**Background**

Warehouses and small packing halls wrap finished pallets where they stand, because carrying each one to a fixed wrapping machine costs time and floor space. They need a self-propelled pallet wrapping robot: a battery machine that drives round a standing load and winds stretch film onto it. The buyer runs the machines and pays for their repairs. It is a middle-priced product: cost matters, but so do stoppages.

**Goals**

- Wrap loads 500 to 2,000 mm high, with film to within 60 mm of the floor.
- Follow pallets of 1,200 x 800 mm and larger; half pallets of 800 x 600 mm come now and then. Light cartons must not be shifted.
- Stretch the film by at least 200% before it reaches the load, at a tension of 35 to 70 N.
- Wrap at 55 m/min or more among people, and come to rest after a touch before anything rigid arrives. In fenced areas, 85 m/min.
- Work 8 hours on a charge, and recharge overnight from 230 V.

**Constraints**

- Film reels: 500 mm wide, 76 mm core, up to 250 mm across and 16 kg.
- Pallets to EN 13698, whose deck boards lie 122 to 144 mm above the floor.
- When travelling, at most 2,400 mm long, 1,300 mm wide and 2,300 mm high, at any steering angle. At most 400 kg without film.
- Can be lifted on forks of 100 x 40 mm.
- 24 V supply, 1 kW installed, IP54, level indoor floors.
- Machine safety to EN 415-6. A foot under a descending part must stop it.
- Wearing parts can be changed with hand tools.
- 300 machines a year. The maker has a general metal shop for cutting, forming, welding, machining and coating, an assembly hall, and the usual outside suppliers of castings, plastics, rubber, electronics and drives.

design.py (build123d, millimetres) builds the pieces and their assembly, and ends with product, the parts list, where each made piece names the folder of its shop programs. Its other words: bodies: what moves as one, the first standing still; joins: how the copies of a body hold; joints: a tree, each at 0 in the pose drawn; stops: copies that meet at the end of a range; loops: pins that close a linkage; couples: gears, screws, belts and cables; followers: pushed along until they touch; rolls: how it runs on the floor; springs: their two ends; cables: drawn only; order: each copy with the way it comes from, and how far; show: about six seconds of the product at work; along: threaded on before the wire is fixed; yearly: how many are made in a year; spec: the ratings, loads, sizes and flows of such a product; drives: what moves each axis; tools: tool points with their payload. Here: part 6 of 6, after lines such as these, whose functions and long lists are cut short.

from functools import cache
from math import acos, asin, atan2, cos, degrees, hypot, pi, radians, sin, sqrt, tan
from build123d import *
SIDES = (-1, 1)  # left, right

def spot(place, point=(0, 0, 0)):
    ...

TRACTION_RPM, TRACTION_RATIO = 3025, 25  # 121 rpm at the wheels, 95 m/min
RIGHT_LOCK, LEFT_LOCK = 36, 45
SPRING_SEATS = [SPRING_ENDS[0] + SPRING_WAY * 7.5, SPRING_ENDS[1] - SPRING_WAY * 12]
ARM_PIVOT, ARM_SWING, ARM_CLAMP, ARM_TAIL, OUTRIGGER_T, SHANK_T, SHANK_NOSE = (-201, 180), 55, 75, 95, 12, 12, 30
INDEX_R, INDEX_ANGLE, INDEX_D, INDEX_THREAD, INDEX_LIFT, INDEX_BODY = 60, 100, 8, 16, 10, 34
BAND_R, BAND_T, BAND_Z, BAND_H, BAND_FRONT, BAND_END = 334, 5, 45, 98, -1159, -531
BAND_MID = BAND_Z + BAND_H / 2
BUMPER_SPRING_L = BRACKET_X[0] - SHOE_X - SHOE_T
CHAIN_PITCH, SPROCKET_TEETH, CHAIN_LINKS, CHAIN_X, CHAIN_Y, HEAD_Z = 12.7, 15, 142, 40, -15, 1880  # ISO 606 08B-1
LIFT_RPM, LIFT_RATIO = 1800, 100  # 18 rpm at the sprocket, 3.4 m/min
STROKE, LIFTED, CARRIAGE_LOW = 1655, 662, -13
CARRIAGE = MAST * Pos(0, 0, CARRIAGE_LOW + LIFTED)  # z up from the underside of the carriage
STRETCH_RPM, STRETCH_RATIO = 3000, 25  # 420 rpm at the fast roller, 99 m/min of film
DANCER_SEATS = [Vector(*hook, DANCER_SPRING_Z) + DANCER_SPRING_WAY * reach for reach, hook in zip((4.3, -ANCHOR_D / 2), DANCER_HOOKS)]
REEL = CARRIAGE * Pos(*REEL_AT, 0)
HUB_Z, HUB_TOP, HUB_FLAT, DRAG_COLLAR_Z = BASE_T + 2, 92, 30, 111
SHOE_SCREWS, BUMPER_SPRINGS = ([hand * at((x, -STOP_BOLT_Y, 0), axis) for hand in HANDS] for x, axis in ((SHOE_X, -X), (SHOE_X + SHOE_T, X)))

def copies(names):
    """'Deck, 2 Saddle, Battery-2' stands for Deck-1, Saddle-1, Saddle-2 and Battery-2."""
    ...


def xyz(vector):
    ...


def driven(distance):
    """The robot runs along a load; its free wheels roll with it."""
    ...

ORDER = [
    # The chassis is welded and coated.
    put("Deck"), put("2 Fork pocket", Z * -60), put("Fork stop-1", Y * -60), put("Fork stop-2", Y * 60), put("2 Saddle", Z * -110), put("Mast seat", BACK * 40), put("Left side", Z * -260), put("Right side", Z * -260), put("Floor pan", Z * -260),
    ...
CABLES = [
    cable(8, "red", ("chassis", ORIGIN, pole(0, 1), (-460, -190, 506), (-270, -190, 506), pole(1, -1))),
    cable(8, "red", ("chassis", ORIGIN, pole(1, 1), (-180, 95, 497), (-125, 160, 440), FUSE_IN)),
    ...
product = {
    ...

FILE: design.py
    "followers": [
        *[{"joint": f"{side} bumper switch", "between": copies(f"Bumper switch plunger-{k}, Bumper shoe-{k}"), "toward": -1} for k, side in ((1, "left"), (2, "right"))],
        {"joint": "trip switch", "between": copies("Trip switch plunger, Trip plate"), "toward": -1},
        *[{"joint": f"{end} switch", "between": copies(f"Lift switch plunger-{k}, {end.title()} striker"), "toward": -1} for k, end in ((1, "lower"), (2, "upper"))],
    ],
    "springs": [
        {"copy": "Steering spring-1", "from": ["steering", xyz(SPRING_SEATS[0])], "to": ["chassis", xyz(SPRING_SEATS[1])]},
        *[{"copy": f"Bumper spring-{k + 1}", "from": [f"{side} bumper", xyz(spot(BUMPER_SPRINGS[k]))], "to": ["chassis", xyz(spot(BUMPER_SPRINGS[k], (0, 0, BUMPER_SPRING_L)))]} for k, side in enumerate(("left", "right"))],
        # The hoop is itself an elastic leaf from one shoe to the other.
        {"copy": "Bumper band-1", **{end: [f"{side} bumper", [BAND_END, s * (BAND_R - BAND_T / 2), BAND_MID]] for end, side, s in zip(("from", "to"), ("left", "right"), SIDES)}},
        {"copy": "Dancer spring-1", "from": ["dancer", xyz(spot(CARRIAGE, DANCER_SEATS[0]))], "to": ["lift", xyz(spot(CARRIAGE, DANCER_SEATS[1]))]},
    ],
    "rolls": {"along": [-1, 0, 0], "wheels": [["left wheel", "Rear tyre-1"], ["right wheel", "Rear tyre-2"]]},
    "drives": [
        # One motor and one brake serve both wheels through the differential; each wheel is listed with half of the torque
        *[{"joint": f"{side} wheel", "by": copies(f"Transaxle, Half shaft-{k}"), "rated": 18, "peak": 50, "speed": 6 * TRACTION_RPM / TRACTION_RATIO, "brake": True} for k, side in ((1, "left"), (2, "right"))],
        # The lift has no brake of its own: the self-locking worm holds the carriage.
        {"joint": "lift", "by": copies("Lift gearmotor, Lift shaft"), "rated": 1200, "peak": 2000, "speed": LIFT_RPM / LIFT_RATIO * SPROCKET_TEETH * CHAIN_PITCH / 60},
        {"joint": "stretch drive", "by": copies("Stretch gearmotor, Stretch shaft"), "rated": 17, "peak": 42, "speed": 6 * STRETCH_RPM / STRETCH_RATIO},
    ],
    "tools": [{"on": "Reel hub-1", "at": xyz(spot(REEL, (0, 0, HUB_TOP))), "payload_kg": 16}],
    "cables": CABLES,
    "order": sum(ORDER, []),

    "show": [
        {"move": {"index pin": INDEX_LIFT, "steering": RIGHT_LOCK}, "seconds": 0.6},
        {"move": {"lift": -LIFTED, "feeler arm": ARM_SWING}, "seconds": 1.1},
        {"move": {"index pin": 0}, "seconds": 0.2},
        {"light": True, "seconds": 0.2},
        {"move": {**driven(900), "lift": STROKE - LIFTED, "stretch drive": -540, "reel": 270, "dancer": 20}, "seconds": 3.3, "steady": True},
        {"move": {**driven(1200), "lift": 0, "steering": 10, "stretch drive": -720, "reel": 360, "dancer": 0}, "seconds": 1.5},
    ],
    "spec": {"size": [1765, 1164, 2065], "grams": 330000, "volts": 24, "watts": 1000, "ip": 54, "run_hours": 8},
}
